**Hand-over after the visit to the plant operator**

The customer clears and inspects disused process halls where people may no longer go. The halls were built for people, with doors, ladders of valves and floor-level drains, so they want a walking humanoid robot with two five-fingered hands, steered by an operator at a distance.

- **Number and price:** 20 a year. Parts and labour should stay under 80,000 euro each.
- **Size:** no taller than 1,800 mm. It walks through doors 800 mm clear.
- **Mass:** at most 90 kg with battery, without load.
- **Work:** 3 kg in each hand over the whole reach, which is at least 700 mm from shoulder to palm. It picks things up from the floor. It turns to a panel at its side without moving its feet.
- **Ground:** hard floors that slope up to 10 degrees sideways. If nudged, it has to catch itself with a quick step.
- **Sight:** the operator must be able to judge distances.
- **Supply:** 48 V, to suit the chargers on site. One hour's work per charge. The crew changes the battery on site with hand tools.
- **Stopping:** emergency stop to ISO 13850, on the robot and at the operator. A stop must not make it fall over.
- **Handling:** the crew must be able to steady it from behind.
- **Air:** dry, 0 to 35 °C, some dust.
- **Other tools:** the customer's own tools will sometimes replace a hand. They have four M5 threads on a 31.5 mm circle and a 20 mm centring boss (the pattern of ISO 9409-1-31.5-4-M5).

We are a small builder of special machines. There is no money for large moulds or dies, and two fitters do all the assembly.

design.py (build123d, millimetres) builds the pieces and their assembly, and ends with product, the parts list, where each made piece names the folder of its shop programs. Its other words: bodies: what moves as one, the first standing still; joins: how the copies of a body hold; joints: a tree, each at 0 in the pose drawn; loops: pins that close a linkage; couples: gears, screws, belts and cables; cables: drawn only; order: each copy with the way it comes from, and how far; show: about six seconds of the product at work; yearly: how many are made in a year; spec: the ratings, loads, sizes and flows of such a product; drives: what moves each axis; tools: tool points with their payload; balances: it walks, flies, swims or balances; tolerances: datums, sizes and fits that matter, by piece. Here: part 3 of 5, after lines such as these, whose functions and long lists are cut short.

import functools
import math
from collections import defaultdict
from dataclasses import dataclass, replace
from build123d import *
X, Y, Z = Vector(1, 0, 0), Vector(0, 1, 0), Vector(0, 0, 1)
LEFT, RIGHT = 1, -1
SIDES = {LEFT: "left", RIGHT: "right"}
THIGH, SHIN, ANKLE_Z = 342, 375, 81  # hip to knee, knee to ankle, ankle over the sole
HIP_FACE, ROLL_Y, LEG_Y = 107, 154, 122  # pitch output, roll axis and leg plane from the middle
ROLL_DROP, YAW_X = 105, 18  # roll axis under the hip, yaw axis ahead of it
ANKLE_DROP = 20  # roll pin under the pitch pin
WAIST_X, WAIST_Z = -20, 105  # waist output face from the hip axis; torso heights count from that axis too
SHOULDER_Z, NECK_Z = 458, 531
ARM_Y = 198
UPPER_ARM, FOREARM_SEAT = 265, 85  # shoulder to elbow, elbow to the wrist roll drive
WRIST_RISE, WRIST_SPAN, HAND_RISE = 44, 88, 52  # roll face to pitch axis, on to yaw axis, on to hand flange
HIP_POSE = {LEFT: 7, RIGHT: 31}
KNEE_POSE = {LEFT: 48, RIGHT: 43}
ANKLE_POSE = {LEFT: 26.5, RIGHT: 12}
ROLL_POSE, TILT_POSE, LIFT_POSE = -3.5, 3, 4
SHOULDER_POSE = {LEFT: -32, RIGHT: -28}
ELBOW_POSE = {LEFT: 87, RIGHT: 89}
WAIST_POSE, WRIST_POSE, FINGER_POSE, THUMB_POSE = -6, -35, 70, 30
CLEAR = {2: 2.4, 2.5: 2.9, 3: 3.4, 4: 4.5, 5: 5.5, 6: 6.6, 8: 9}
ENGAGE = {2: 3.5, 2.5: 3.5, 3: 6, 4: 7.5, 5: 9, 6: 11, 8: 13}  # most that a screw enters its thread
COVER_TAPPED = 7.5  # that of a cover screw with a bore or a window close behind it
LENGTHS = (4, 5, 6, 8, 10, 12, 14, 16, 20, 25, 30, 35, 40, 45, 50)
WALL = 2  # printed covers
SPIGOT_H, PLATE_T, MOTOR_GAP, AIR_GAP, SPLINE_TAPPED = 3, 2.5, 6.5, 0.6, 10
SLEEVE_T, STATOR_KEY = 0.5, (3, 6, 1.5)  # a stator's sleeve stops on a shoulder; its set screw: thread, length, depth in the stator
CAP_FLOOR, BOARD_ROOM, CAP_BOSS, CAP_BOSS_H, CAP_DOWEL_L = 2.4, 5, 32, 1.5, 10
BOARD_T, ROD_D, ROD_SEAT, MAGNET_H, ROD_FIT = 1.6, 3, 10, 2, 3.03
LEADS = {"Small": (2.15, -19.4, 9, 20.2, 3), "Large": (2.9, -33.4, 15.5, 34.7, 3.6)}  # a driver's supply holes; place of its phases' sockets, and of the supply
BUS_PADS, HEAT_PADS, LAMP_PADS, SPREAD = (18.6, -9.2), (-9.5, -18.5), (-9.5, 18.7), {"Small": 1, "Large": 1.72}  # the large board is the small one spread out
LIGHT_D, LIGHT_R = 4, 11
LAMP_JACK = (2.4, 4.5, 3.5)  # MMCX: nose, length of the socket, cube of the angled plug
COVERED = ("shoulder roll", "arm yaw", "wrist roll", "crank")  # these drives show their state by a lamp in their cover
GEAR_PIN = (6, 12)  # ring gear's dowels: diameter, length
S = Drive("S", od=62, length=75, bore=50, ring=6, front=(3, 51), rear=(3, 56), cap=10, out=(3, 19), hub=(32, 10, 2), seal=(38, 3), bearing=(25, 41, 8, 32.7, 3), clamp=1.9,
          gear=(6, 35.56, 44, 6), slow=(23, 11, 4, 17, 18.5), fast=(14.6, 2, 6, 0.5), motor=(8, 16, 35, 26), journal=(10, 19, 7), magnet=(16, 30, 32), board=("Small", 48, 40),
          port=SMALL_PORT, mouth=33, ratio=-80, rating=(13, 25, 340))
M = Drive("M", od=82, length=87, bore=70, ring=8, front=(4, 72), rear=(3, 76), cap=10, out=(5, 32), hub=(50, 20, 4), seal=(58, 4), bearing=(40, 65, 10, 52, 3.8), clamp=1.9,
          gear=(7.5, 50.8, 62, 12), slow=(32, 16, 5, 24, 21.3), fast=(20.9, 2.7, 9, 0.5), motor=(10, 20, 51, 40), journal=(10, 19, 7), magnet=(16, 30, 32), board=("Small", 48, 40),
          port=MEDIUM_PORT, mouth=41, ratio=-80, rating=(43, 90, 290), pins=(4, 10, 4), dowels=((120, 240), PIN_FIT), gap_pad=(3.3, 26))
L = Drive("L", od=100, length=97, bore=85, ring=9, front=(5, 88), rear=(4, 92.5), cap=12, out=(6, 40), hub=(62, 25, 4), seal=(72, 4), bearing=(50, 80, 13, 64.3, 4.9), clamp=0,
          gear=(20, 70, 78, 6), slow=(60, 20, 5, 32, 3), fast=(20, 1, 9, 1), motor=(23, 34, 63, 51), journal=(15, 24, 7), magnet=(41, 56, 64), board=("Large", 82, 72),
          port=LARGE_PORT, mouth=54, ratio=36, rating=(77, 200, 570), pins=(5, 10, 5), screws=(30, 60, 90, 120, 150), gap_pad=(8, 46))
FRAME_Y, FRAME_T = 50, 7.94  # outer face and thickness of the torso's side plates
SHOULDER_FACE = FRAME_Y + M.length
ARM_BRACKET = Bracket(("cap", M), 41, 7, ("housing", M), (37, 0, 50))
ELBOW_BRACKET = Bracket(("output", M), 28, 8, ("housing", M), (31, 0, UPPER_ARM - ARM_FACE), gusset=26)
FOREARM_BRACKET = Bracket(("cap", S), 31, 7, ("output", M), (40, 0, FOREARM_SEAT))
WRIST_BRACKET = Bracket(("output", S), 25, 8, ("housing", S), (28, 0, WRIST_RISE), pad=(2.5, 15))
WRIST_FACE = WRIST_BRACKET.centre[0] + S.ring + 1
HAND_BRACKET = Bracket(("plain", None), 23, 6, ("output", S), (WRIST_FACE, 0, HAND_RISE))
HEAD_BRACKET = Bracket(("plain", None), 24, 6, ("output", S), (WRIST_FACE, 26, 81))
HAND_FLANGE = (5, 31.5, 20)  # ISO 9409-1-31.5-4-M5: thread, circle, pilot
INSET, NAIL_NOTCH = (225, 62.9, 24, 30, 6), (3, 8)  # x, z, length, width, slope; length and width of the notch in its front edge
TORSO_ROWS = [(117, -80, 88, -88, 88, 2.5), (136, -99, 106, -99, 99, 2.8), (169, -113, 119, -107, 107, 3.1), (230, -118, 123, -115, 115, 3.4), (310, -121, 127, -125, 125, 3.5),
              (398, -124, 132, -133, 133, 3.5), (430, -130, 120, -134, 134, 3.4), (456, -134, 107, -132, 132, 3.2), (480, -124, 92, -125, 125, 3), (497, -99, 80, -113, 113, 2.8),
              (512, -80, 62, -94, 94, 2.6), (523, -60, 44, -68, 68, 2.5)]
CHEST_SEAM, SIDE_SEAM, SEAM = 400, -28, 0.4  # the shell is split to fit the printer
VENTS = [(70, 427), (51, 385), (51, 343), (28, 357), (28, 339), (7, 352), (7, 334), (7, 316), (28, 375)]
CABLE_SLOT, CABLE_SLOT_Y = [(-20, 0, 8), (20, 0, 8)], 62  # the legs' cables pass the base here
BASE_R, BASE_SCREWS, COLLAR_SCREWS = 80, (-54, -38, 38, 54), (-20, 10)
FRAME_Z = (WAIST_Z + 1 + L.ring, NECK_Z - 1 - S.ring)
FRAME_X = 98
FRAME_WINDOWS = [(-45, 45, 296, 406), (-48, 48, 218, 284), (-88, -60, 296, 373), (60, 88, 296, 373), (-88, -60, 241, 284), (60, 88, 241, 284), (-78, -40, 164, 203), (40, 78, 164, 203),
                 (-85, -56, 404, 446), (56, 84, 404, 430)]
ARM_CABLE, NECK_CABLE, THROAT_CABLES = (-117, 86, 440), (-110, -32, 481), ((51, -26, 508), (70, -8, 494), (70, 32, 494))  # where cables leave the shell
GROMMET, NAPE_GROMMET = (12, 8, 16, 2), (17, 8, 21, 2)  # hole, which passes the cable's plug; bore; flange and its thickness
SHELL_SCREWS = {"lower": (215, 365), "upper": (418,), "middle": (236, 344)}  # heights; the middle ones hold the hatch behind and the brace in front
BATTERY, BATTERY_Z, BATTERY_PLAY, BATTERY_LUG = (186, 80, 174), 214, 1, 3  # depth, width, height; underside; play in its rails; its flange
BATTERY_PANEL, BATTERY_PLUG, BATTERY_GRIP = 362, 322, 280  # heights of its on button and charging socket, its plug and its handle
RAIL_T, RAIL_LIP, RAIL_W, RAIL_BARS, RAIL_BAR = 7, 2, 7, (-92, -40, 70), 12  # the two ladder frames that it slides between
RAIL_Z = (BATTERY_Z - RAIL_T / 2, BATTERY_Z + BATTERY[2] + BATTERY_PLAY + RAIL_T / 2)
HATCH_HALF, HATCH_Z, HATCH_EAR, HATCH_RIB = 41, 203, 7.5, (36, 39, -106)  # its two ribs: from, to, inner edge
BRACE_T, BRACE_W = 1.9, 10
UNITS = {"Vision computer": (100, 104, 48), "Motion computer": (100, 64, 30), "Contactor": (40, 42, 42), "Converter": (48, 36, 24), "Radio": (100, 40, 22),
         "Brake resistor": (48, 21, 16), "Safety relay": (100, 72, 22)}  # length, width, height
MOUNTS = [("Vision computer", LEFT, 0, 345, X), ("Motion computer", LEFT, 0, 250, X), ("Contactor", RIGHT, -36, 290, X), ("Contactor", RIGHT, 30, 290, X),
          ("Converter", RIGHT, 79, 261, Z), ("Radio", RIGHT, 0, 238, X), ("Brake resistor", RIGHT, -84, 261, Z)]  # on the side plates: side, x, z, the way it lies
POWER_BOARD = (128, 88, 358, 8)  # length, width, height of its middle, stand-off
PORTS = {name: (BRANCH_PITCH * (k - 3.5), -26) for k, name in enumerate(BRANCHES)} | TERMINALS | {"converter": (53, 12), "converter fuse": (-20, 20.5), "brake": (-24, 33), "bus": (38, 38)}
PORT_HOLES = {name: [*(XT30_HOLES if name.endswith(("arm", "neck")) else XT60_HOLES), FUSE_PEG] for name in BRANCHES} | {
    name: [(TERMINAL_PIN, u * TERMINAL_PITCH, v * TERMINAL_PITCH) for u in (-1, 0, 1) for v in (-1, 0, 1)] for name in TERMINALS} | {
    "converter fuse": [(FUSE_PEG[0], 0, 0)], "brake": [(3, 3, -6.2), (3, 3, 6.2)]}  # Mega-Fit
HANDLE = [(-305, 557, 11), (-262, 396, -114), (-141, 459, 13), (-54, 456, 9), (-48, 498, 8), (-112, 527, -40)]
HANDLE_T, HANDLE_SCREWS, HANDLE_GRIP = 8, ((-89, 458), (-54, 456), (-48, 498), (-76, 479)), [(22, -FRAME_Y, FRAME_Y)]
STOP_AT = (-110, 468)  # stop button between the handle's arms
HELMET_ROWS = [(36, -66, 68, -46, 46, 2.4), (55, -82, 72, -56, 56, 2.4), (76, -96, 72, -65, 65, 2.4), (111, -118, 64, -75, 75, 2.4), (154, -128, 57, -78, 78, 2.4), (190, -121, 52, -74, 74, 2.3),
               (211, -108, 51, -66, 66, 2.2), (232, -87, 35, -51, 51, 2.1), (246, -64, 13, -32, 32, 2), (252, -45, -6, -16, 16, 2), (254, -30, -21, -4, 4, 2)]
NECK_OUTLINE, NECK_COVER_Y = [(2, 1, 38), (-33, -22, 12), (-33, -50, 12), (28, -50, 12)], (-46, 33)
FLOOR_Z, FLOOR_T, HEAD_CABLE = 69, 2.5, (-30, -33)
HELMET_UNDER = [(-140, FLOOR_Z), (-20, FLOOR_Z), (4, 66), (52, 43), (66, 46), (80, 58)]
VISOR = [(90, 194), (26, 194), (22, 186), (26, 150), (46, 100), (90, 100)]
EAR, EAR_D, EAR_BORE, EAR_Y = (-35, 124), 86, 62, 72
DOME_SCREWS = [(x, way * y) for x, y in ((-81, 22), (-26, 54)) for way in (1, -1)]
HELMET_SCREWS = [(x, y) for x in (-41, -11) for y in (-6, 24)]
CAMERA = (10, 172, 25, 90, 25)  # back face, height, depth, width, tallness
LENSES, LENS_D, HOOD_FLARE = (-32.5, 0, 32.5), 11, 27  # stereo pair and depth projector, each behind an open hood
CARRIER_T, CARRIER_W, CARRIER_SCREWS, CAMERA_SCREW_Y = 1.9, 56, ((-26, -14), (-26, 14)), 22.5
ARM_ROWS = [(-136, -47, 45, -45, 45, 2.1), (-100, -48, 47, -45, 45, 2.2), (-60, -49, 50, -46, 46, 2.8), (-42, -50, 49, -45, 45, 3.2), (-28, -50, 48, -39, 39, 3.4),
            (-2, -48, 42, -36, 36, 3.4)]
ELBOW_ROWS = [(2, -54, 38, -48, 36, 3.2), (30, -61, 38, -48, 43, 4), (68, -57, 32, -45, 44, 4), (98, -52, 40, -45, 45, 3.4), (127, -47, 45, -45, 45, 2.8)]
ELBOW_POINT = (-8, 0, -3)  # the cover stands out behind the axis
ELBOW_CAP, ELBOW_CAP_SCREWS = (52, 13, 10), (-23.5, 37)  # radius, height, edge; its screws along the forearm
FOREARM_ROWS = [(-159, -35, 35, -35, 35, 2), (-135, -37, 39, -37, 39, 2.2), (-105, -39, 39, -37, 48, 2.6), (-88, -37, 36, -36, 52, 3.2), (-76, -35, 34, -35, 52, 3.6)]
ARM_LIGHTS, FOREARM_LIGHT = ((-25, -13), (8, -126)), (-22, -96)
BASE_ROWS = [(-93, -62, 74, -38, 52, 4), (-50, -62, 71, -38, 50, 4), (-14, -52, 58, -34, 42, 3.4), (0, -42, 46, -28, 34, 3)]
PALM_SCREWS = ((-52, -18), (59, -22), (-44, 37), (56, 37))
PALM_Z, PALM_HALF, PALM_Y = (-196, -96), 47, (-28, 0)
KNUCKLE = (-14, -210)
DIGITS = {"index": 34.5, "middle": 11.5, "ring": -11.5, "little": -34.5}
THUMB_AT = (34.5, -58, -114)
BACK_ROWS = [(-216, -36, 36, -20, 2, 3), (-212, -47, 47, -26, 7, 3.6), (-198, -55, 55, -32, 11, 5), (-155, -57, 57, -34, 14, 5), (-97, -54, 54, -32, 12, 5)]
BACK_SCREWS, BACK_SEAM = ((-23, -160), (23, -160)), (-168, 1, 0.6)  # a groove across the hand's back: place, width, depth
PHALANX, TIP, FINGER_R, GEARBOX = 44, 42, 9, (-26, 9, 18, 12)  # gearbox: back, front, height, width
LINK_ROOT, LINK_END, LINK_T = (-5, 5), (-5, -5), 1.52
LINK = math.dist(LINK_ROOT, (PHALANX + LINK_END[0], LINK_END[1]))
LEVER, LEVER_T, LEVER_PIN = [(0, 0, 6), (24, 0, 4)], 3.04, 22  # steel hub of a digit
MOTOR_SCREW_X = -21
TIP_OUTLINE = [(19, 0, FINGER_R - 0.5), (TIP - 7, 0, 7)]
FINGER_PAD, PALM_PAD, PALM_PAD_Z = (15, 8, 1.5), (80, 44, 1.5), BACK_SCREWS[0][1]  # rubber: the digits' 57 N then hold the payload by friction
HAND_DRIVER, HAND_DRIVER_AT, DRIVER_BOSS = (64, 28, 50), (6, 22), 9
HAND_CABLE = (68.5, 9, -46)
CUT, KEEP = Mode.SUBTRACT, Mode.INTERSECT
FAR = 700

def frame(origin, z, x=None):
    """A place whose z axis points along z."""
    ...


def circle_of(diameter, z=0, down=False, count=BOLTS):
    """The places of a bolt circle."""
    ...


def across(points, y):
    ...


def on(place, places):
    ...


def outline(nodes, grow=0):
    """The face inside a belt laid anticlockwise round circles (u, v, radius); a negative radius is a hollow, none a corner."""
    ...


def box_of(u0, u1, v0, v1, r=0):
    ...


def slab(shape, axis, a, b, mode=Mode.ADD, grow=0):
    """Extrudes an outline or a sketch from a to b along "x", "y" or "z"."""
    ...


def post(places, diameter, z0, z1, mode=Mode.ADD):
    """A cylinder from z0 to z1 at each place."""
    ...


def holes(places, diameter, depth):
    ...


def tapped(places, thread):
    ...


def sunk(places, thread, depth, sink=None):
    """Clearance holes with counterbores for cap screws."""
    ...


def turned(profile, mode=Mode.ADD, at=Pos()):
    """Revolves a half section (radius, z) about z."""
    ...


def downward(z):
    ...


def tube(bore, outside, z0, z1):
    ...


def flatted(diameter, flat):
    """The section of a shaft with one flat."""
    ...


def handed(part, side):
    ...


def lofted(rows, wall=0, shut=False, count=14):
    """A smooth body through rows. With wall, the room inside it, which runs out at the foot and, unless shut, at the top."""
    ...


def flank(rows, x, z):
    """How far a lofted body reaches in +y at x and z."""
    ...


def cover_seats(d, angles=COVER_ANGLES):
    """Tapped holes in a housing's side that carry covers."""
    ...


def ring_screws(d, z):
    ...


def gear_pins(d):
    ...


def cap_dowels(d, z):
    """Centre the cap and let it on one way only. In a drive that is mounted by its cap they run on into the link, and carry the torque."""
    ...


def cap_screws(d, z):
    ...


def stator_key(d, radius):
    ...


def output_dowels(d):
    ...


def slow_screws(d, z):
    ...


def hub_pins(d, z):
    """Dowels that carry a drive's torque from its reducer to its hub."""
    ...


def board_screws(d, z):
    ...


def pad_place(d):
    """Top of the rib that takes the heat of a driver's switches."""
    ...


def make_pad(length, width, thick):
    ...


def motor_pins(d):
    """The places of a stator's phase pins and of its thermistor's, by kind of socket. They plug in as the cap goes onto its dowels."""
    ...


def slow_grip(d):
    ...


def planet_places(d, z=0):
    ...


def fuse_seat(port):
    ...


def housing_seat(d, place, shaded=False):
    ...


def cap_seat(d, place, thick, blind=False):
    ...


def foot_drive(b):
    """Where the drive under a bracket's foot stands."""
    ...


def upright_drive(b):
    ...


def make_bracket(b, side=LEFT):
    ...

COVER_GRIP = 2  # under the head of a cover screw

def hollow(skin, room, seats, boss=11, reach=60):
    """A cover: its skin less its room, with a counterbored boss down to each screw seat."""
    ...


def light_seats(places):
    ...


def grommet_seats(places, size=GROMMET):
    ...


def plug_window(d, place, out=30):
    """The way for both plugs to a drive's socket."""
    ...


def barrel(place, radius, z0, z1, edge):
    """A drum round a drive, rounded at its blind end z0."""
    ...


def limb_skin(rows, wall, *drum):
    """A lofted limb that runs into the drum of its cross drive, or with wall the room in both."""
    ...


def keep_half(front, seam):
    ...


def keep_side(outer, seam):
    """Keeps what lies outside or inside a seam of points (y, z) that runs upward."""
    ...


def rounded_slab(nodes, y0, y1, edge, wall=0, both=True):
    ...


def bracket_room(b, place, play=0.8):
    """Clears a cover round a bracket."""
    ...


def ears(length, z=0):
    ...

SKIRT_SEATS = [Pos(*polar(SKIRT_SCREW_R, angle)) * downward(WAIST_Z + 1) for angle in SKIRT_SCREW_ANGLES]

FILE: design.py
def make_instep_inset():
    with BuildPart() as inset:
        slab(box_of(-INSET[2] / 2, INSET[2] / 2, -INSET[3] / 2, INSET[3] / 2, 1.5), "z", -1.2, 0.3)
        slab(box_of(INSET[2] / 2 - NAIL_NOTCH[0], INSET[2], -NAIL_NOTCH[1] / 2, NAIL_NOTCH[1] / 2, 1), "z", -1.2, 0.3, CUT)
    return inset.part


# ================================================================ torso, drawn from the waist axis at hip height
WAIST_DRIVE = frame((0, 0, WAIST_Z), -Z, -X)
SHOULDER_DRIVE = frame((0, SHOULDER_FACE, SHOULDER_Z), Y, -Z) * Rot(0, 0, -60)  # its plugs draw out forward, clear of the power board
NECK_DRIVE = Pos(0, 0, NECK_Z)
POWER_AT = frame((0, -FRAME_Y, POWER_BOARD[2]), -Y, X)
POWER_SCREWS = [Pos(u * (POWER_BOARD[0] / 2 - 9), v * (POWER_BOARD[1] / 2 - 5), 0) for u in (-1, 1) for v in (-1, 1)]
STOP_PLACE = frame((STOP_AT[0], 0, STOP_AT[1]), -X, Z)
FRAME_MID = FRAME_Y - FRAME_T / 2
ARM_GROMMETS = {side: frame((ARM_CABLE[0], side * ARM_CABLE[1], ARM_CABLE[2]), -X) for side in SIDES}
NAPE_GROMMETS, THROAT_GROMMETS = [Pos(*NECK_CABLE), *ARM_GROMMETS.values()], [frame(at, X) for at in THROAT_CABLES]


def frame_screws(xs, z, way, sides=SIDES):
    return [frame((x, side * FRAME_MID, z), way) for side in sides for x in xs]


def shell_seats(front, level, sides=SIDES):
    way = 1 if front else -1
    return [frame((way * FRAME_X, side * FRAME_MID, z), X * way) for side in sides for z in SHELL_SCREWS[level]]


def unit_place(name, copy=0):
    if name == "Safety relay":
        return Pos(sum(RAIL_BARS[1:]) / 2, 0, RAIL_Z[1] + RAIL_T / 2)
    _, side, x, z, way = [mount for mount in MOUNTS if mount[0] == name][copy]
    return frame((x, side * FRAME_Y, z), Y * side, way)


def unit_places():
    names = [mount[0] for mount in MOUNTS] + ["Safety relay"]
    return [(name, unit_place(name, names[:k].count(name))) for k, name in enumerate(names)]


def rail_screws(y, levels=RAIL_Z):
    return across([(x, z) for x in RAIL_BARS[::2] for z in levels], y)


def battery_screws(x, levels=RAIL_Z):
    return [frame((x, y, z), -X) for y in (-22, 22) for z in levels]


def make_torso_base():
    with BuildPart() as base:
        post(Pos(), 2 * BASE_R, WAIST_Z + 1, FRAME_Z[0])
        housing_seat(L, WAIST_DRIVE)
        sunk(frame_screws(BASE_SCREWS, WAIST_Z + 1, -Z), 4, L.ring)
        holes(SKIRT_SEATS, 3, L.ring)
        for side in SIDES:
            slab([(x, side * CABLE_SLOT_Y, r) for x, _, r in CABLE_SLOT], "z", 0, FAR, CUT)
    return base.part


def make_cable_guide():
    """Lines a slot in the base; the cores lie still in it."""
    with BuildPart() as guide:
        slab(CABLE_SLOT, "z", -L.ring, 0, grow=-0.25)
        slab(CABLE_SLOT, "z", 0, 1.5, grow=2)
        slab(CABLE_SLOT, "z", -FAR, FAR, CUT, grow=-2.2)
        ends = guide.faces().sort_by(Axis.Z)
        fillet([edge for face in (ends[0], ends[-1]) for edge in face.inner_wires()[0].edges()], 1.5)
    return guide.part

def make_side_plate(side):
    """: laser-cut plate that carries a shoulder, the battery and the electronics."""
    low, high = FRAME_Z
    y0, y1 = side * (FRAME_Y - FRAME_T), side * FRAME_Y
    with BuildPart() as plate:
        slab([(-62, low), (-31, low), (-21, 196, -10), (21, 196, -10), (31, low), (62, low), (FRAME_X - 10, 190, 10), (FRAME_X - 10, 430, 10), (20, high), (-26, high), (10 - FRAME_X, 470, 10), (10 - FRAME_X, 190, 10)], "y", y0, y1)
        for x0, x1, z0, z1 in FRAME_WINDOWS:
            slab(box_of(x0, x1, z0, z1, 6), "y", y0, y1, CUT)
        cap_seat(M, beside(SHOULDER_DRIVE, side), FRAME_T)
        holes(rail_screws(y1), CLEAR[4], FRAME_T)
        holes(across(HANDLE_SCREWS, y1), 6, FRAME_T)
        holes([p for name, place in unit_places() if place.position.Y * side > 0 for p in on(place, ears(UNITS[name][0]))] + (on(POWER_AT, POWER_SCREWS) if side == RIGHT else []), 3, FRAME_T)
        tapped(frame_screws(BASE_SCREWS, low, -Z, [side]) + frame_screws(COLLAR_SCREWS, high, Z, [side]), 4)
        holes([p for front in (True, False) for level in SHELL_SCREWS for p in shell_seats(front, level, [side])], 3, COVER_TAPPED)
    return plate.part


def beside(place, side):
    """A place on the left side, or its counterpart on the right."""
    if side == LEFT:
        return place
    plane, flip = Plane(place), lambda v: Vector(v.X, -v.Y, v.Z)
    return frame(flip(plane.origin), flip(plane.z_dir), flip(plane.x_dir))


def make_battery_rail():
    """Spaces the side plates and guides the battery, which slides on z = 0 between two lips."""
    half, lane, end = FRAME_Y - FRAME_T, (BATTERY[1] + BATTERY_PLAY) / 2, RAIL_BARS[-1] + RAIL_BAR / 2
    with BuildPart() as rail:
        slab(box_of(-FRAME_X, end, -half, half), "z", -RAIL_T, 0)
        for way in (1, -1):
            slab([(12 - FRAME_X, way * lane), (end, way * lane), (end, way * half), (-FRAME_X, way * half), (-FRAME_X, way * (half - 0.8))][::way], "z", 0, RAIL_LIP)
        for x0, x1 in zip(RAIL_BARS, RAIL_BARS[1:]):
            slab(box_of(x0 + RAIL_BAR / 2, x1 - RAIL_BAR / 2 + 2, RAIL_W - half, half - RAIL_W, 7), "z", -RAIL_T, 0, CUT)
        holes([Pos(x, 0, 0) for x in RAIL_BARS[1:]], 3, RAIL_T)
        tapped(rail_screws(half, [-RAIL_T / 2]) + rail_screws(-half, [-RAIL_T / 2]) + battery_screws(-FRAME_X, [-RAIL_T / 2]), 4)
    return rail.part


def make_cross_brace():
    """Keeps the side plates from leaning."""
    low, high = SHELL_SCREWS["middle"]
    with BuildPart() as brace:
        for way in (1, -1):
            slab([(way * FRAME_MID, low, BRACE_W / 2), (-way * FRAME_MID, high, BRACE_W / 2)], "z", 0, BRACE_T)
        holes([Pos(way * FRAME_MID, z, BRACE_T) for way in (1, -1) for z in (low, high)], CLEAR[3], BRACE_T)
    return brace.part


def make_collar_plate():
    with BuildPart() as plate:
        slab(box_of(-56, 38, -60, 60, 36), "z", FRAME_Z[1], NECK_Z - 1)
        housing_seat(S, NECK_DRIVE)
        sunk(frame_screws(COLLAR_SCREWS, NECK_Z - 1, Z), 4, S.ring, 3)
    return plate.part


def make_handle_arm():
    with BuildPart() as arm:
        slab(HANDLE, "y", 0, HANDLE_T)
        holes(across([*HANDLE_SCREWS, HANDLE[0][:2]], HANDLE_T), CLEAR[6], HANDLE_T)
    return arm.part


@functools.cache
def torso_shell():
    seats = [p for front in (True, False) for level in SHELL_SCREWS if not (front and level == "middle") for p in shell_seats(front, level)]
    with BuildPart() as room:
        add(lofted(TORSO_ROWS, WALL, count=26))
        post(STOP_PLACE, 44, -WALL, 40, CUT)
        post(NAPE_GROMMETS, NAPE_GROMMET[2] + 5, -WALL, 40, CUT)
        post(THROAT_GROMMETS, GROMMET[2] + 5, -WALL, 40, CUT)
    with BuildPart() as shell:
        hollow(lofted(TORSO_ROWS, count=26), room.part, seats)
        post(STOP_PLACE, 40, 0, 40, CUT)
        holes(STOP_PLACE, 22.3, 5)
        post(across(VENTS, 1), 7, -FAR, FAR, CUT)
        for side in SIDES:
            post(beside(SHOULDER_DRIVE, side), M.od + 3, -60, 10, CUT)
            slab(box_of(-FAR, -70, 444, 501), "y", side * (FRAME_Y - 1), side * (FRAME_Y + HANDLE_T + 1), CUT)
            for z in range(250, 330, 14):  # air slots in the back
                slab([(side * 56, z, 2.5), (side * 86, z, 2.5)], "x", -FAR, -90, CUT)
                slab([(side * 8, z, 2.5), (side * 32, z, 2.5)], "x", -FAR, -100, CUT)
        slab([(-12, BATTERY_PANEL, 14), (12, BATTERY_PANEL, 14)], "x", -FAR, -100, CUT)  # way to the battery's button and socket
        grommet_seats(NAPE_GROMMETS, NAPE_GROMMET)
        grommet_seats(THROAT_GROMMETS)
    return shell.part


def make_upper_shell(front):
    with BuildPart() as shell:
        add(torso_shell())
        slab(box_of(-FAR, FAR, -FAR, FAR), "z", CHEST_SEAM + SEAM / 2, FAR, KEEP)
        keep_half(front, 0)
    return shell.part


def make_lower_shell(front, side):
    with BuildPart() as shell:
        add(torso_shell())
        slab(box_of(-FAR, FAR, SEAM / 2, FAR), "z", 0, CHEST_SEAM - SEAM / 2, KEEP)
        keep_half(front, SIDE_SEAM)
        if not front:
            slab(hatch_outline(0), "x", -FAR, 0, CUT)
    return handed(shell.part, side)


def hatch_outline(inset):
    with BuildSketch() as hatch:
        add(outline(box_of(-HATCH_HALF, HATCH_HALF, HATCH_Z, FAR, 3), -inset))
        for z in SHELL_SCREWS["middle"]:
            add(outline([(-FRAME_MID, z, HATCH_EAR), (FRAME_MID, z, HATCH_EAR)], -inset))
    return hatch.sketch


def make_battery_hatch():
    with BuildPart() as hatch:
        for side in SIDES:
            slab(box_of(-FAR, HATCH_RIB[2], HATCH_Z + 5, CHEST_SEAM - 5), "y", side * HATCH_RIB[0], side * HATCH_RIB[1])
        add(lofted(TORSO_ROWS, WALL / 2, count=26), mode=KEEP)
        post(across([(HATCH_RIB[2], BATTERY_PLUG)], -1), 22, 0, FAR, CUT)  # for the battery's leads
        add(torso_shell())
        slab(hatch_outline(SEAM), "x", -FAR, 0, KEEP)
        slab(box_of(-FAR, FAR, -FAR, FAR), "z", 0, CHEST_SEAM - SEAM / 2, KEEP)
        post(shell_seats(False, "lower"), 12, -1, 40, CUT)
    return hatch.part


def make_battery():
    (depth, width, height), face = BATTERY, -FRAME_X - BATTERY_LUG
    with BuildPart() as pack:
        slab(box_of(-width / 2, width / 2, BATTERY_Z, BATTERY_Z + height), "x", -FRAME_X, depth - FRAME_X)
        chamfer(pack.faces().sort_by(Axis.X)[-1].edges(), 3)
        slab(box_of(-width / 2, width / 2, RAIL_Z[0] - 4, RAIL_Z[1] + 4, 4), "x", face, -FRAME_X)
        slab(box_of(face - 14, face + 6, -34, 34, 5), "z", BATTERY_GRIP - 6, BATTERY_GRIP + 6)
        slab(box_of(face - 11, face, -30, 30, 2), "z", BATTERY_GRIP - 6, BATTERY_GRIP + 6, CUT)
        slab(box_of(-32, -8, BATTERY_PLUG - 11, BATTERY_PLUG + 11, 3), "x", face - 13, face)
        holes(battery_screws(face), CLEAR[4], BATTERY_LUG)
        post(frame((face, -12, BATTERY_PANEL), -X), 16, 0, 4)
        holes(frame((face, 12, BATTERY_PANEL), -X), 16, 10)
    return pack.part


EAR_T = 3


def make_unit(length, width, height):
    """A cased electronic unit with cooling ribs and two screw ears."""
    with BuildPart() as unit:
        slab(box_of(-length / 2, length / 2, -width / 2, width / 2, 3), "z", 0, height)
        slab(box_of(-length / 2 - 10, length / 2 + 10, -6, 6, 3), "z", 0, EAR_T)
        with Locations((0, 0, height)):
            with GridLocations(10, 0, int(length / 10) - 1, 1):
                Box(4, width, height / 4, mode=CUT)
        holes(ears(length, EAR_T), CLEAR[3], EAR_T)
    return unit.part


def make_power_board():
    length, width = POWER_BOARD[:2]
    with BuildPart() as board:
        slab(box_of(-length / 2, length / 2, -width / 2, width / 2), "z", 0, BOARD_T)
        post(POWER_SCREWS, 3.2, 0, BOARD_T, CUT)
        for port, pins in PORT_HOLES.items():
            for size, x, y in pins:
                post(Pos(*PORTS[port]) * Pos(x, y), size, 0, BOARD_T, CUT)
    return board.part


def make_stop_body():
    with BuildPart() as body:
        turned([(0, -47), (10.5, -47), (10.5, -13), (11, -13), (11, 0), (14.75, 0), (14.75, 10), (13.75, 11), (9.2, 11), (9.2, 5), (0, 5)])
    return body.part


def make_stop_head():
    with BuildPart() as head:
        post(Pos(), 30, 20, 39)
        fillet(head.edges().sort_by(Axis.Z)[-1], 9)
        post(Pos(), 18.2, 10, 20)
    return head.part


# ================================================================ head, drawn from the neck's pitch axis
HEAD_AT = frame((-HEAD_BRACKET.centre[1], 0, HEAD_BRACKET.centre[2]), -Z, Y)
DECK_Z = HEAD_BRACKET.centre[2]
HELMET_SEATS = [frame((x, y, DECK_Z - HEAD_BRACKET.thick), -Z) for x, y in HELMET_SCREWS]
DOME_SEATS = [frame((x, y, FLOOR_Z), -Z) for x, y in DOME_SCREWS]
CAMERA_SEATS = [frame((CAMERA[0], y, CAMERA[1]), -X) for y in (-CAMERA_SCREW_Y, CAMERA_SCREW_Y)]
HEAD_GROMMET = Pos(*HEAD_CABLE, FLOOR_Z + WALL)
EAR_AT = frame((EAR[0], EAR_Y, EAR[1]), Y)
NECK_AT = frame((0, 0, -WRIST_RISE), Z, Y)
NOD_DRIVE = NECK_AT * upright_drive(WRIST_BRACKET) * Rot(0, 0, -60)
NECK_SEATS = on(NOD_DRIVE, cover_seats(S, (120, 300)))


def make_neck_cover():
    y0, y1 = NECK_COVER_Y
    with BuildPart() as cover:
        hollow(*[rounded_slab(NECK_OUTLINE, y0, y1 + 20, 9, wall) for wall in (0, WALL)], NECK_SEATS)
        slab(box_of(-FAR, FAR, 2 - WRIST_RISE, FAR), "y", y0, y1, KEEP)
        slab(box_of(-WRIST_BRACKET.radius, WRIST_BRACKET.radius, -WRIST_BRACKET.radius, FAR), "z", -FAR, -30, CUT, grow=1)
        plug_window(S, NOD_DRIVE)
    return cover.part


def make_head_bracket():
    with BuildPart() as bracket:
        add(make_bracket(HEAD_BRACKET))
        holes(on(HEAD_AT.inverse(), [Pos(x, y, DECK_Z) for x, y in (*HELMET_SCREWS, *CARRIER_SCREWS)]), 3, HEAD_BRACKET.thick)
    return bracket.part


def make_camera_carrier():
    x, top, t = CAMERA[0], CAMERA[1] + 10, CARRIER_T
    with BuildPart() as carrier:
        slab([(-34, DECK_Z), (x - t - 2, DECK_Z + t + 2, t + 2), (x, top), (x - t, top), (x - t - 2, DECK_Z + t + 2, -2), (-34, DECK_Z + t)], "y", -CARRIER_W / 2, CARRIER_W / 2)
        holes([Pos(u, v, DECK_Z + t) for u, v in CARRIER_SCREWS], CLEAR[3], t)
        post(CAMERA_SEATS, CLEAR[3], 0, t, CUT)
    return carrier.part


def make_camera():
    x, z, depth, width, height = CAMERA
    with BuildPart() as camera:
        slab([(way * (width - height) / 2, z, height / 2) for way in (-1, 1)], "x", x, x + depth)
        holes([frame((x + depth, y, z), X) for y in LENSES], LENS_D, 1.5)
        holes(CAMERA_SEATS, 3, 6)
    return camera.part


def under_helmet(rise):
    return [(-140, 0), (80, 0), *[(x, z + rise) for x, z in reversed(HELMET_UNDER)]]


def helmet_skin(wall):
    with BuildPart() as skin:
        add(lofted(HELMET_ROWS, wall, shut=True, count=26))
        for side in SIDES:
            post(beside(EAR_AT, side), EAR_D + 1 - 2 * wall, -20, -wall)
            post(beside(EAR_AT, side), EAR_D + 1 + 2 * wall, -wall, 20, CUT)
        if wall:
            post(DOME_SEATS, 23, -15, 10, CUT)
    return skin.part


@functools.cache
def helmet_shell():
    with BuildPart() as shell:
        add(helmet_skin(0))
        add(helmet_skin(WALL), mode=CUT)
        slab(under_helmet(FLOOR_T), "y", -FAR, FAR, CUT)
        holes(DOME_SEATS, 4.2, 11)
    return shell.part


def make_helmet(side):
    with BuildPart() as half:
        add(helmet_shell())
        slab(box_of(-FAR, FAR, 0, FAR), "z", 0, FAR, KEEP)
        slab(VISOR, "y", -FAR, FAR, CUT)
    return handed(half.part, side)


def make_helmet_floor():
    with BuildPart() as floor:
        add(lofted(HELMET_ROWS, count=26))
        slab(under_helmet(FLOOR_T), "y", -FAR, FAR, KEEP)
        slab(under_helmet(0), "y", -FAR, FAR, CUT)
        post(HELMET_SEATS, 11, 0, DECK_Z - HEAD_BRACKET.thick - FLOOR_Z - 1)
        post(HELMET_SEATS, CLEAR[3], 0, COVER_GRIP, CUT)
        post(HELMET_SEATS, 7, COVER_GRIP, 30, CUT)
        holes(DOME_SEATS, CLEAR[3], FLOOR_T)
        slab(box_of(-53, 21, WRIST_FACE - 1, WRIST_FACE + S.ring + 1), "z", 0, DECK_Z, CUT)
        grommet_seats(HEAD_GROMMET)  # the camera's cable
    return floor.part


def lens_hoods(wall, mode):
    """Cones that widen from the camera's face, and keep the projector's light out of the lenses."""
    r, reach = LENS_D / 2 + 0.5 + wall, 26
    for y in LENSES:
        turned([(0, 0), (r, 0), (r + reach * math.tan(math.radians(HOOD_FLARE)), reach), (0, reach)], mode, frame((CAMERA[0] + CAMERA[2] + 0.8, y, CAMERA[1]), X))


def make_visor():
    with BuildPart() as room:
        add(helmet_skin(WALL))
        lens_hoods(1.5, CUT)
    with BuildPart() as visor:
        add(helmet_skin(0))
        add(room.part, mode=CUT)
        slab(VISOR, "y", -FAR, FAR, KEEP)
        lens_hoods(0, CUT)
    return visor.part


def make_ear_ring():
    with BuildPart() as ring:
        turned(tube(EAR_BORE, EAR_D, 0, 8))
        fillet(ring.edges().group_by(Axis.Z)[-1], 4)
    return ring.part


def make_ear_disc():
    with BuildPart() as disc:
        post(Pos(), EAR_BORE - 0.6, 0, 5)
        fillet(disc.edges().sort_by(Axis.Z)[-1], 2)
    return disc.part


# ================================================================ arm, drawn from the shoulder or the elbow in the arm's plane
SHOULDER_AT = frame((0, SHOULDER_FACE - ARM_Y, 0), Y, X)
ARM_AT = Pos(0, 0, -ARM_BRACKET.centre[2])
ELBOW_AT = frame((0, 0, ELBOW_BRACKET.centre[2]), -Z, Y)
FOREARM_AT = frame((0, 0, -FOREARM_SEAT), Z, Y)
LIFT_DRIVE = ARM_AT * upright_drive(ARM_BRACKET) * Rot(0, 0, 60)
TWIST_DRIVE = ARM_AT * foot_drive(ARM_BRACKET)
ELBOW_DRIVE = ELBOW_AT * upright_drive(ELBOW_BRACKET)
WRIST_DRIVE = FOREARM_AT * foot_drive(FOREARM_BRACKET)
FOREARM_SEATS = on(WRIST_DRIVE, cover_seats(S))
ELBOW_CAP_SEATS = [Pos(x, 0, FOREARM_BRACKET.wall) for x in ELBOW_CAP_SCREWS]


def arm_lights():
    (x0, z0), (x1, z1) = ARM_LIGHTS
    return [frame((x0, 45, z0), Y), frame((x1, flank(ARM_ROWS, x1, z1), z1), Y)]


def forearm_light():
    x, z = FOREARM_LIGHT
    return frame((x, flank(FOREARM_ROWS, x, z), z), (-0.4, 1, -0.2))


@functools.cache
def arm_shell():
    with BuildPart() as shell:
        hollow(*[limb_skin(ARM_ROWS, wall, LIFT_DRIVE, 45.5, -98, -1, 12) for wall in (0, WALL)], on(TWIST_DRIVE, cover_seats(M)))
        post(LIFT_DRIVE, 94, -1, 30, CUT)
        bracket_room(ARM_BRACKET, ARM_AT)
        plug_window(M, LIFT_DRIVE)
        plug_window(M, TWIST_DRIVE)
        light_seats(arm_lights())
    return shell.part


def make_arm_shell(outer, side):
    with BuildPart() as half:
        add(arm_shell())
        keep_side(outer, [(0, -FAR), (0, FAR)])
    return handed(half.part, side)


@functools.cache
def elbow_shell():
    with BuildPart() as shell:
        hollow(*[limb_skin(ELBOW_ROWS, wall, Pos(*ELBOW_POINT) * ELBOW_DRIVE, 54, -95, -1, 12) for wall in (0, WALL)], on(ELBOW_DRIVE, cover_seats(M)))
        slab([(-FAR, -FAR), (FAR, -FAR), (FAR, 96), (10, 96), (-FAR, 20)], "y", ELBOW_BRACKET.centre[0] + M.ring, FAR, CUT)  # the forearm swings here
        bracket_room(ELBOW_BRACKET, ELBOW_AT)
        slab(box_of(-19, 19, 40, 84, 5), "y", -FAR, -30, CUT)  # cable hatch
    return shell.part


def make_elbow_shell(front, side):
    with BuildPart() as half:
        add(elbow_shell())
        keep_half(front, 0)
    return handed(half.part, side)


def make_forearm_bracket():
    with BuildPart() as bracket:
        add(make_bracket(FOREARM_BRACKET))
        holes(on(upright_drive(FOREARM_BRACKET), ELBOW_CAP_SEATS), 3, FOREARM_BRACKET.wall)
    return bracket.part


def make_elbow_cap():
    """Turns with the forearm and shuts the elbow's outer side; drawn from the drive's output face."""
    (radius, height, edge), half = ELBOW_CAP, FOREARM_BRACKET.radius
    with BuildPart() as cap:
        hollow(*[barrel(downward(0), radius - wall, wall - height, wall, edge - wall) for wall in (0, WALL)], ELBOW_CAP_SEATS)
        slab(box_of(ELBOW_CAP_SCREWS[1] - 6, FAR, -half, half), "z", 0, FOREARM_BRACKET.wall, CUT)
    return cap.part


@functools.cache
def forearm_shell():
    with BuildPart() as shell:
        hollow(lofted(FOREARM_ROWS), lofted(FOREARM_ROWS, WALL), FOREARM_SEATS)
        bracket_room(FOREARM_BRACKET, FOREARM_AT)
        plug_window(S, WRIST_DRIVE)
        light_seats([forearm_light()])
    return shell.part


def make_forearm_shell(front, side):
    with BuildPart() as half:
        add(forearm_shell())
        keep_half(front, 0)
    return handed(half.part, side)


# ================================================================ hand, drawn from its flange; a digit lies along x and bends toward y
def flange_screws(z):
    return circle_of(HAND_FLANGE[1], z, count=4)


def digit_places(side):
    fingers = {name: frame((x, side * KNUCKLE[0], KNUCKLE[1]), -X * side, -Z) for name, x in DIGITS.items()}
    return {"thumb": frame((THUMB_AT[0], side * THUMB_AT[1], THUMB_AT[2]), X * side, -Y * side)} | fingers


MOTOR_SEAT = frame((MOTOR_SCREW_X, GEARBOX[2] / 2, 0), Y)
MOTOR_GRIP = 2.5
PALM_SEATS = [frame((x, y, PALM_Z[1]), -Z) for x, y in PALM_SCREWS]
BACK_SEATS = [frame((x, 0, z), -Y) for x, z in BACK_SCREWS]
HAND_GROMMET = frame(HAND_CABLE, X)
DRIVER_AT = Pos(*HAND_DRIVER_AT, BASE_ROWS[0][0] + DRIVER_BOSS)


def make_hand_bracket():
    with BuildPart() as bracket:
        add(make_bracket(HAND_BRACKET))
        holes(flange_screws(HAND_BRACKET.thick), CLEAR[HAND_FLANGE[0]], HAND_BRACKET.thick)
        post(Pos(), HAND_FLANGE[2], 0, HAND_BRACKET.thick, CUT)
    return bracket.part


def make_hand_base(side):
    floor = BASE_ROWS[0][0]
    with BuildPart() as room:
        add(lofted(BASE_ROWS, 3, shut=True))
        post(Pos(), 46, -10, 0, CUT)
        post(HAND_GROMMET, GROMMET[2] + 5, -2 * WALL, 10, CUT)
        post([Pos(x, y, 0) for x, y in PALM_SCREWS], 18, floor - 1, 0, CUT)
    with BuildPart() as base:
        add(lofted(BASE_ROWS))
        add(room.part, mode=CUT)
        post(Pos(), HAND_FLANGE[2] - 0.3, 0, SPIGOT_H)
        holes(flange_screws(0), HAND_FLANGE[0] + 1, 10)
        holes(PALM_SEATS, 2.3, 13)
        post(HAND_GROMMET, GROMMET[2] + 1, -3 * WALL, -WALL, CUT)
        grommet_seats(HAND_GROMMET)
    return handed(base.part, side)


def make_palm(side):
    back, front, high, wide = GEARBOX
    rim = BASE_ROWS[0]
    with BuildPart() as palm:
        add(lofted([(PALM_Z[1], *rim[1:]), rim], count=2))
        slab(box_of(-PALM_HALF, PALM_HALF, *PALM_Y, 5), "z", *PALM_Z)
        slab(box_of(THUMB_AT[0] - 12, THUMB_AT[0] + 12, THUMB_AT[1] + 14, -10, 4), "z", THUMB_AT[2] - 14, PALM_Z[1] - 3)  # ball of the thumb
        slab(box_of(-41, 41, -159, -134, 4), "y", -22, 1, CUT)  # wire ways
        slab(box_of(-38, 24, -140, rim[0] + 5, 4), "y", -22, 1, CUT)
        for place in digit_places(LEFT).values():
            with Locations(place * Pos((back + front) / 2, -0.2, 0)):
                Box(front - back + 0.6, high + 0.4, wide + 0.6, mode=CUT)
            post(place * frame((back, 0, 0), -X), wide + 0.4, 0, 33, CUT)
            post(place * MOTOR_SEAT, CLEAR[2], 0, MOTOR_GRIP, CUT)
            post(place * MOTOR_SEAT, 4.6, MOTOR_GRIP, 8, CUT)
        post(BACK_SEATS, CLEAR[3], 0, 3, CUT)
        post(BACK_SEATS, 6.6, 3, 30, CUT)
        holes(PALM_SEATS, CLEAR[3], 3)
        post(on(DRIVER_AT, ears(HAND_DRIVER[0])), 12, -DRIVER_BOSS, 0)
        holes(on(DRIVER_AT, ears(HAND_DRIVER[0])), 2.3, DRIVER_BOSS + 3)
    return handed(palm.part, side)


def make_palm_pad():
    with BuildPart() as pad:
        add(make_pad(*PALM_PAD))
        holes([Pos(x, z - PALM_PAD_Z, PALM_PAD[2]) for x, z in BACK_SCREWS], 7, PALM_PAD[2])
    return pad.part


def make_hand_back():
    rows = [(-z, *rest) for z, *rest in reversed(BACK_ROWS)]
    flip = Rot(0, 180, 0)
    with BuildPart() as room:
        add(lofted(rows, 2, shut=True).moved(flip))
        post(BACK_SEATS, 8, -30, 0, CUT)
    with BuildPart() as seam:
        slab(box_of(-80, 80, -80, 80), "z", BACK_SEAM[0], BACK_SEAM[0] + BACK_SEAM[1])
        add(lofted(rows, BACK_SEAM[2], shut=True).moved(flip), mode=CUT)
    with BuildPart() as back:
        add(lofted(rows).moved(flip))
        add(room.part, mode=CUT)
        add(seam.part, mode=CUT)
        slab([(-FAR, -FAR), (-4, -FAR), (-4, -201), (-9, -191), (-9, 0), (-FAR, 0)], "x", -FAR, FAR, CUT)
        holes(BACK_SEATS, 2.3, 11)
    return back.part


def make_finger_motor():
    back, front, high, wide = GEARBOX
    with BuildPart() as case:
        slab([(back, -high / 2), (0, 0, front), (back, high / 2)], "z", -wide / 2, wide / 2)
        post(frame((back, 0, 0), -X), wide - 0.2, 0, 30)
        holes(Pos(0, 0, wide / 2), 4.06, 10)
        holes(frame((*LINK_ROOT, -wide / 2), -Z), 2, 9)
        tapped(MOTOR_SEAT, 2)
    return case.part


def make_finger_shaft():
    with BuildPart() as shaft:
        post(Pos(), 4, -3.9, 6.3)
        slab(flatted(4, 0.5), "z", 6.3, 10)
    return shaft.part


def make_phalanx():
    half = GEARBOX[3] / 2
    with BuildPart() as bone:
        slab([(0, 0, FINGER_R), (PHALANX, 0, FINGER_R)], "z", -half, 10)
        fillet(bone.edges().group_by(Axis.Z)[-1], 2)
        for x0, x1 in ((-20, 11), (PHALANX - 11, FAR)):
            slab(box_of(x0, x1, -20, 20), "z", -half, half + 0.3, CUT)
        slab(LEVER, "z", half + 0.3, 10, CUT, grow=0.25)
        holes(Pos(LEVER_PIN, 0, half + 0.3), 2, 8)
        holes(Pos(PHALANX, 0, 10), 3.25, 10)
    return bone.part


def make_knuckle_lever():
    with BuildPart() as lever:
        slab(LEVER, "z", 0, LEVER_T)
        slab(flatted(4.1, 0.5), "z", 0, LEVER_T, CUT)
        holes(Pos(LEVER_PIN, 0, LEVER_T), 2.2, LEVER_T)
    return lever.part


def make_fingertip():
    half = GEARBOX[3] / 2
    with BuildPart() as tip:
        slab(TIP_OUTLINE, "z", -8, 10)
        fillet(tip.faces().filter_by(Axis.Z).edges(), 5)
        slab([(0, 0, FINGER_R + 0.5), (18, 0, FINGER_R - 2)], "z", -half, half)
        holes(Pos(0, 0, half), 3, 9)
        holes(frame((*LINK_END, -half), -Z), 2, 9)
    return tip.part


def make_finger_link():
    with BuildPart() as link:
        slab([(0, 0, 2.8), (LINK, 0, 2.8)], "z", 0, LINK_T)
        holes([Pos(x, 0, LINK_T) for x in (0, LINK)], 2.2, LINK_T)
    return link.part


# ================================================================ where every copy stands, what holds it and how it gets there
PLACES, BODIES = defaultdict(list), defaultdict(list, pelvis=[])
JOINS, JOINTS, COUPLES, LOOPS, DRIVES, TOOLS, CABLES, GROUPS = [], [], [], [], [], [], [], []
STEPS = [[]]  # the order of assembly, and above it the groups that are being built aside
SOCKETS, LAMP_PLUGS = {}, {}


def xyz(v):
    return [round(c, 5) + 0.0 for c in v]


def point(place, *at):
    return xyz((place * Pos(*at)).position if at else place.position)


def pointing(place, way=Z):
    return xyz((place * Pos(way)).position - place.position)


def put(piece, place, body, join=None):
    PLACES[piece].append(place)
    name = f"{piece}-{len(PLACES[piece])}"
    BODIES[body].append(name)
    if join:
        JOINS.append([name, *join])
    return name


def step(names, place, way=Z, travel=30):
    STEPS[-1].append({"put": names, "from": pointing(place, way), "travel": travel} if STEPS[-1] else {"put": names})

def fit(piece, place, body, way=Z, travel=30, join=None):
    name = put(piece, place, body, join)
    step([name], place, way, travel)
    return name


def aside():
    STEPS.append([])


def bring(group, place, way=Z, travel=30):
    GROUPS.append({"group": group, "steps": STEPS.pop()})
    step(["@" + group], place, way, travel)


def fasten(piece, places, body, travel):
    """Puts a fastener at each place; those that point one way go in together."""
    ways = defaultdict(list)
    for place in places:
        ways[tuple(round(c, 3) for c in pointing(place))].append((put(piece, place, body), place))
    for some in ways.values():
        step([name for name, _ in some], some[0][1], Z, travel)


def bolt(places, thread, grip, body, engage=None, head="Screw"):
    """The longest stock screw that doesn't bottom; all go in with medium threadlocker."""
    length = max(n for n in LENGTHS if n <= grip + (engage or ENGAGE[thread]))
    fasten(f"{head} M{thread}x{length}", places, body, length + thread + 2)


def bolt_cover(seats, body):
    bolt([seat * Pos(0, 0, COVER_GRIP) for seat in seats], 3, COVER_GRIP, body, head="Button screw")


def cover(piece, place, body, way, seats, travel=70):
    name = fit(piece, place, body, way, travel)
    bolt_cover(seats, body)
    return name


def hinge(name, parent, child, place, limits=None, pose=0, way=Z):
    JOINTS.append({"name": name, "type": "hinge", "on": parent, "moves": child, "at": point(place), "axis": pointing(place, way)} | ({"range": [v - pose for v in limits]} if limits else {}))


def ball_bearing(name, place, outer, inner, way=Z, seated="press"):
    """outer: the body of the outer ring and the copy that it is seated in; inner: the body of the inner ring."""
    rings = [put(f"{name} outer ring", place, outer[0], (outer[1], seated)), put(f"{name} inner ring", place, inner)]
    step(rings, place, way, 20)
    return rings


def dowel(places, size, body, seat, depth=None):
    """Presses a dowel in at each place, by half its length if no depth is given."""
    names = [put("Dowel {}x{}".format(*size), place * Pos(0, 0, -(depth or size[1] / 2)), body, (seat, "press")) for place in places]
    step(names, places[0], Z, size[1])


def solder_leads(d, place, body):
    """Both poles and the CAN pair, from a drive's socket to its board; they are soldered while the cap lies open."""
    hole, _, _, supply_x, supply_y = LEADS[d.board[0]]
    pads = [(round(0.8 * hole, 1), Vector(supply_x, way * supply_y)) for way in (1, -1)] + [(1, Vector(BUS_PADS) * SPREAD[d.board[0]])]
    runs = [(size, Vector(d.mouth - d.port.socket[2], max(pad.Y, 2 - d.port.socket[0] / 2), d.z_board - 4.5), pad + Z * (d.z_board - BOARD_T)) for size, pad in pads]
    for size, start, end in runs:
        CABLES.append({"d": size, "finish": "red plastic", "through": [[body, point(place, *at), pointing(place, (end - start).normalized())] for at in (start, end)]})


def build_drive(d, joint, place, output, case, load, dowel_length=CAP_DOWEL_L):
    """Opens a group and builds one drive in it: its housing on the body case, its hub, clocked as output, on the body load."""
    n, spin, at = d.name, joint + " rotor", lambda z: place * Pos(0, 0, z)
    ring_name, slow_name, fast_name = ("ring gear", "planet carrier", "sun gear") if d.planetary else ("circular spline", "flexspline", "wave generator")
    aside()
    housing = fit(f"Housing {n}", place, case)
    shared, flip = d.base.name, downward(0)
    step([put(f"Output bearing {shared} {ring} ring", at(d.z_bearing), body) for ring, body in (("outer", case), ("inner", load))], place)
    aside()
    hub = fit(f"Output hub {n}", output, load)
    dowel(on(output, output_dowels(d)), (d.hub[2], 2 * d.hub[2]), load, hub)
    if d.pins:
        dowel([output * pin * flip for pin in hub_pins(d, d.z_bearing)], d.pins[:2], load, hub, d.pins[2])
    bring(joint + " hub", output, Z, 40)
    if not d.planetary:
        fit(f"Clamp disc {n}", output * Pos(0, 0, d.z_slow), load, -Z, d.length)
    driven = fit(f"{d.reducer} {slow_name}", output, load, -Z, d.length)
    seat = d.z_slow - slow_grip(d)
    bolt(on(output, slow_screws(d, seat)), d.slow[2], d.z_bearing - seat, load)
    fit(f"{d.reducer} {ring_name}", place, case, -Z, d.length)
    leader, ratio = joint, d.ratio
    if d.planetary:
        for pin in gear_pins(d):
            fit("Pull dowel", place * pin * Pos(0, 0, -GEAR_PIN[1]), case, Z, 14, (housing, "press"))
        step([put(f"{d.reducer} planet", output * pin, load) for pin in planet_places(d, d.z_planets)], output, -Z, d.length)
        leader, ratio = joint + " first stage", d.stage
        stage = fit(f"{d.reducer} first stage", place, leader, -Z, d.length)
        hinge(leader, case, leader, place)
        COUPLES.append({"follows": leader, "drive": joint, "ratio": ratio, "between": [stage, driven], "unit": True})
        driven = stage
    rod = fit(f"Encoder rod {n}", at(d.z_magnet + MAGNET_H), load, -Z, d.length, (hub, "glue"))
    aside()
    plate = fit(f"Bearing plate {n}", place, case)
    _, journal = ball_bearing(f"Rotor bearing {d.journal[0]}", at(d.z_journal), (case, plate), spin, seated="glue")
    aside()
    shaft = fit(f"Rotor shaft {n}", place, spin, join=(journal, "press"))
    rotor = fit(f"Motor {n} rotor", at(d.z_stack), spin, Z, 60, (shaft, "glue"))
    fit(f"Encoder ring {d.magnet[1]}", at(d.z_tracks), spin, -Z, 10, (shaft, "glue"))
    bring(spin, place, -Z, 40)
    fit(f"Circlip {d.journal[0]}", at(d.z_circlip), spin, Z, 30)
    fast = fit(f"{d.reducer} {fast_name}", place, spin, Z, 30, (shaft, "glue"))  # the flat drives it, retaining compound keeps it on
    bring(spin + " set", place, -Z, d.length)
    bolt(on(place, ring_screws(d, d.z_plate - PLATE_T)), 3, PLATE_T + (0 if d.planetary else d.gear[0]), case, None if d.planetary else SPLINE_TAPPED - 2.5)
    stator = fit(f"Motor {n} stator", place, case, -Z, 60)  # slides in on heat paste, and out again for work on the gears
    fit("Set screw M{}x{}".format(*STATOR_KEY), place * stator_key(d, d.stator / 2 - STATOR_KEY[2] + STATOR_KEY[1]), case, Z, 10)
    fit("Encoder magnet", at(d.z_magnet), load, -Z, 10, (rod, "glue"))
    dowel([place * pin * flip for pin in cap_dowels(d, d.z_cap)], (d.rear[0], dowel_length), case, housing, CAP_DOWEL_L / 2)
    aside()
    cap = fit(f"Cap {shared}", at(d.base.length - d.length), case)
    if d.cooled:
        fit("Thermal pad" if d.large else "Small thermal pad", place * pad_place(d), case, Z, 12, (cap, "glue"))
    aside()
    board = fit(f"{d.board[0]} driver board", at(d.z_board - BOARD_T), case)
    step([put(f"{kind} socket", at(d.z_board) * pin, case, (board, "solder")) for kind, pins in motor_pins(d).items() for pin in pins], place, Z, 8)
    bring(joint + " board", place)
    bolt(on(place, board_screws(d, d.z_board)), 2.5, BOARD_T, case)
    socket = place * Pos(d.mouth, 0, d.z_cap - d.port.socket[1] / 2)
    twin = fit(f"{d.port.name} socket", socket, case, X, 20, (cap, "glue"))
    light = place * Pos(-LIGHT_R, 0, 0) * downward(-d.length - CAP_BOSS_H)
    if joint.endswith(COVERED):
        fit("Lamp plug", light, case, Z, 6, (fit("Lamp socket", light, case, Z, 6, (cap, "glue")), "press"))
        LAMP_PLUGS[joint] = case, light
        ends = Vector(-LIGHT_R, 0, LAMP_JACK[1] - CAP_BOSS_H - d.length), Vector(*LAMP_PADS, d.z_board - BOARD_T)
        CABLES.append({"d": 1, "finish": "red plastic", "through": [[case, point(place, *end), pointing(place, way.normalized())] for end, way in zip(ends, (Y + Z / 3, Y + Z))]})
    else:
        fit("Light pipe", light, case, Z, 6, (cap, "glue"))
    bring(joint + " cap", place, -Z)
    solder_leads(d, place, case)
    SOCKETS[joint] = case, socket, twin, d.port, d.od / 2 - d.mouth
    hinge(spin, case, spin, place)
    COUPLES.append({"follows": spin, "drive": leader, "ratio": ratio, "between": [fast, driven], "unit": True})
    return [stator, rotor]


def plug_in(*joints, piece=None, end=0, fuse=(0, 0)):
    """The plugs of the cable that arrives and of the one that goes on. Where a chain ends, a plug that terminates the bus shuts the side end; where it steps down, fuse is the side and its amperes."""
    for joint in joints:
        body, place, socket, port, recess = SOCKETS[joint]
        kinds, seats = {end: f"{port.name} end plug", fuse[0]: f"{port.name} fused plug"}, {way: place * Pos(0, way * port.pitch / 2, 0) for way in (1, -1)}
        plugs = {way: put(kinds.get(way, piece or f"{port.name} plug"), seat, body, (socket, "press")) for way, seat in seats.items()}
        if not fuse[0]:
            step(list(plugs.values()), place, X, port.nose[2] + 1)  # a plug comes out by hand
        else:  # these come in from the side, through a hatch
            STEPS[-1].append({"put": list(plugs.values()), "path": [pointing(place, move) for move in (X * (recess + port.nose[2] + 1), -Z * 50)]})
            fit(f"Blade fuse {fuse[1]} A", seats[fuse[0]] * fuse_seat(port), body, Z, 10, (plugs[fuse[0]], "press"))


def close_cap(d, place, body, thick=0):
    """Screws that also hold a link have full heads, except under the hip's roll drive."""
    bolt(on(place, cap_screws(d, -d.length - thick)), d.rear[0], d.cap + thick, body, d.cap - 2, "Screw" if thick and not d.large else "Button screw")


def bolt_housing(d, place, body, seat):
    """Flange sealant and the lip seal keep the grease in."""
    bolt(on(place, circle_of(d.front[1], -1.2 - d.front[0])), d.front[0], d.ring - d.front[0] - 0.2, body)
    fit(f"Lip seal {d.base.name}", place * Pos(0, 0, d.z_seal), body, Z, 10, (seat, "press"))


def bolt_output(d, place, grip, body):
    bolt(on(place, circle_of(d.out[1], grip)), d.out[0], grip, body)


def mount_by_face(d, joint, place, output, case, load, seat):
    """A drive whose face is bolted behind the ring of the copy seat."""
    motor = build_drive(d, joint, place, output, case, load)
    close_cap(d, place, case)
    bring(joint + " drive", place, -Z, 50)
    bolt_housing(d, place, case, seat)
    return motor


def mount_by_cap(d, joint, place, output, case, load, thick):
    """A drive whose cap screws and dowels also hold it to a plate so thick."""
    motor = build_drive(d, joint, place, output, case, load, 2 * d.cap)
    bolt_housing(d, place, case, fit(f"Retainer {d.name}", place, case))
    bring(joint + " drive", place, Z, 20)
    close_cap(d, place, case, thick)
    return motor


def axis(d, motor, joint, parent, child, place, way, limits, pose=0):
    """A driven hinge; its rotor turns with it through the reducer."""
    hinge(joint, parent, child, place, limits, pose, way)
    rotor = next(j for j in JOINTS if j["name"] == joint + " rotor")
    sense = round(Vector(rotor["axis"]).dot(Vector(JOINTS[-1]["axis"]))) * (1 if rotor["on"] == parent else -1)
    next(c for c in COUPLES if c["drive"] == joint)["ratio"] *= sense
    DRIVES.append({"joint": joint, "by": motor, "rated": d.rating[0], "peak": d.rating[1], "speed": d.rating[2]})


def rolled(place, y, z, angle):
    """A place turned about a fore-and-aft axis through its y and z."""
    return place * Pos(0, y, z) * Rot(angle, 0, 0) * Pos(0, -y, -z)


def leg_frames(pelvis, s):
    hip = pelvis * Pos(0, s * LEG_Y, 0) * Rot(0, -HIP_POSE[s], 0)
    thigh = rolled(hip, s * (ROLL_Y - LEG_Y), -ROLL_DROP, s * ROLL_POSE)
    shin = thigh * Pos(0, 0, -THIGH) * Rot(0, KNEE_POSE[s], 0)
    ankle = shin * Pos(0, 0, -SHIN) * Rot(0, -ANKLE_POSE[s], 0)
    return hip, thigh, shin, ankle, rolled(ankle, 0, -ANKLE_DROP, s * TILT_POSE)


PELVIS = Pos(0, 0, -point(leg_frames(Pos(), RIGHT)[-1], 0, 0, -ANKLE_Z)[2])
WAIST = PELVIS * Pos(WAIST_X, 0, 0)
TORSO = WAIST * Rot(0, 0, WAIST_POSE)
HEAD = TORSO * Pos(0, 0, NECK_Z + WRIST_RISE)
HIPS, THIGHS, SHINS, ANKLES, FEET = ({s: leg_frames(PELVIS, s)[k] for s in SIDES} for k in range(5))
SHOULDERS = {s: TORSO * Pos(0, s * ARM_Y, SHOULDER_Z) * Rot(0, -SHOULDER_POSE[s], 0) for s in SIDES}
ARMS = {s: rolled(SHOULDERS[s], 0, 0, s * LIFT_POSE) for s in SIDES}
ELBOWS = {s: ARMS[s] * Pos(0, 0, -UPPER_ARM) for s in SIDES}
FOREARMS = {s: ELBOWS[s] * Rot(0, -ELBOW_POSE[s], 0) for s in SIDES}
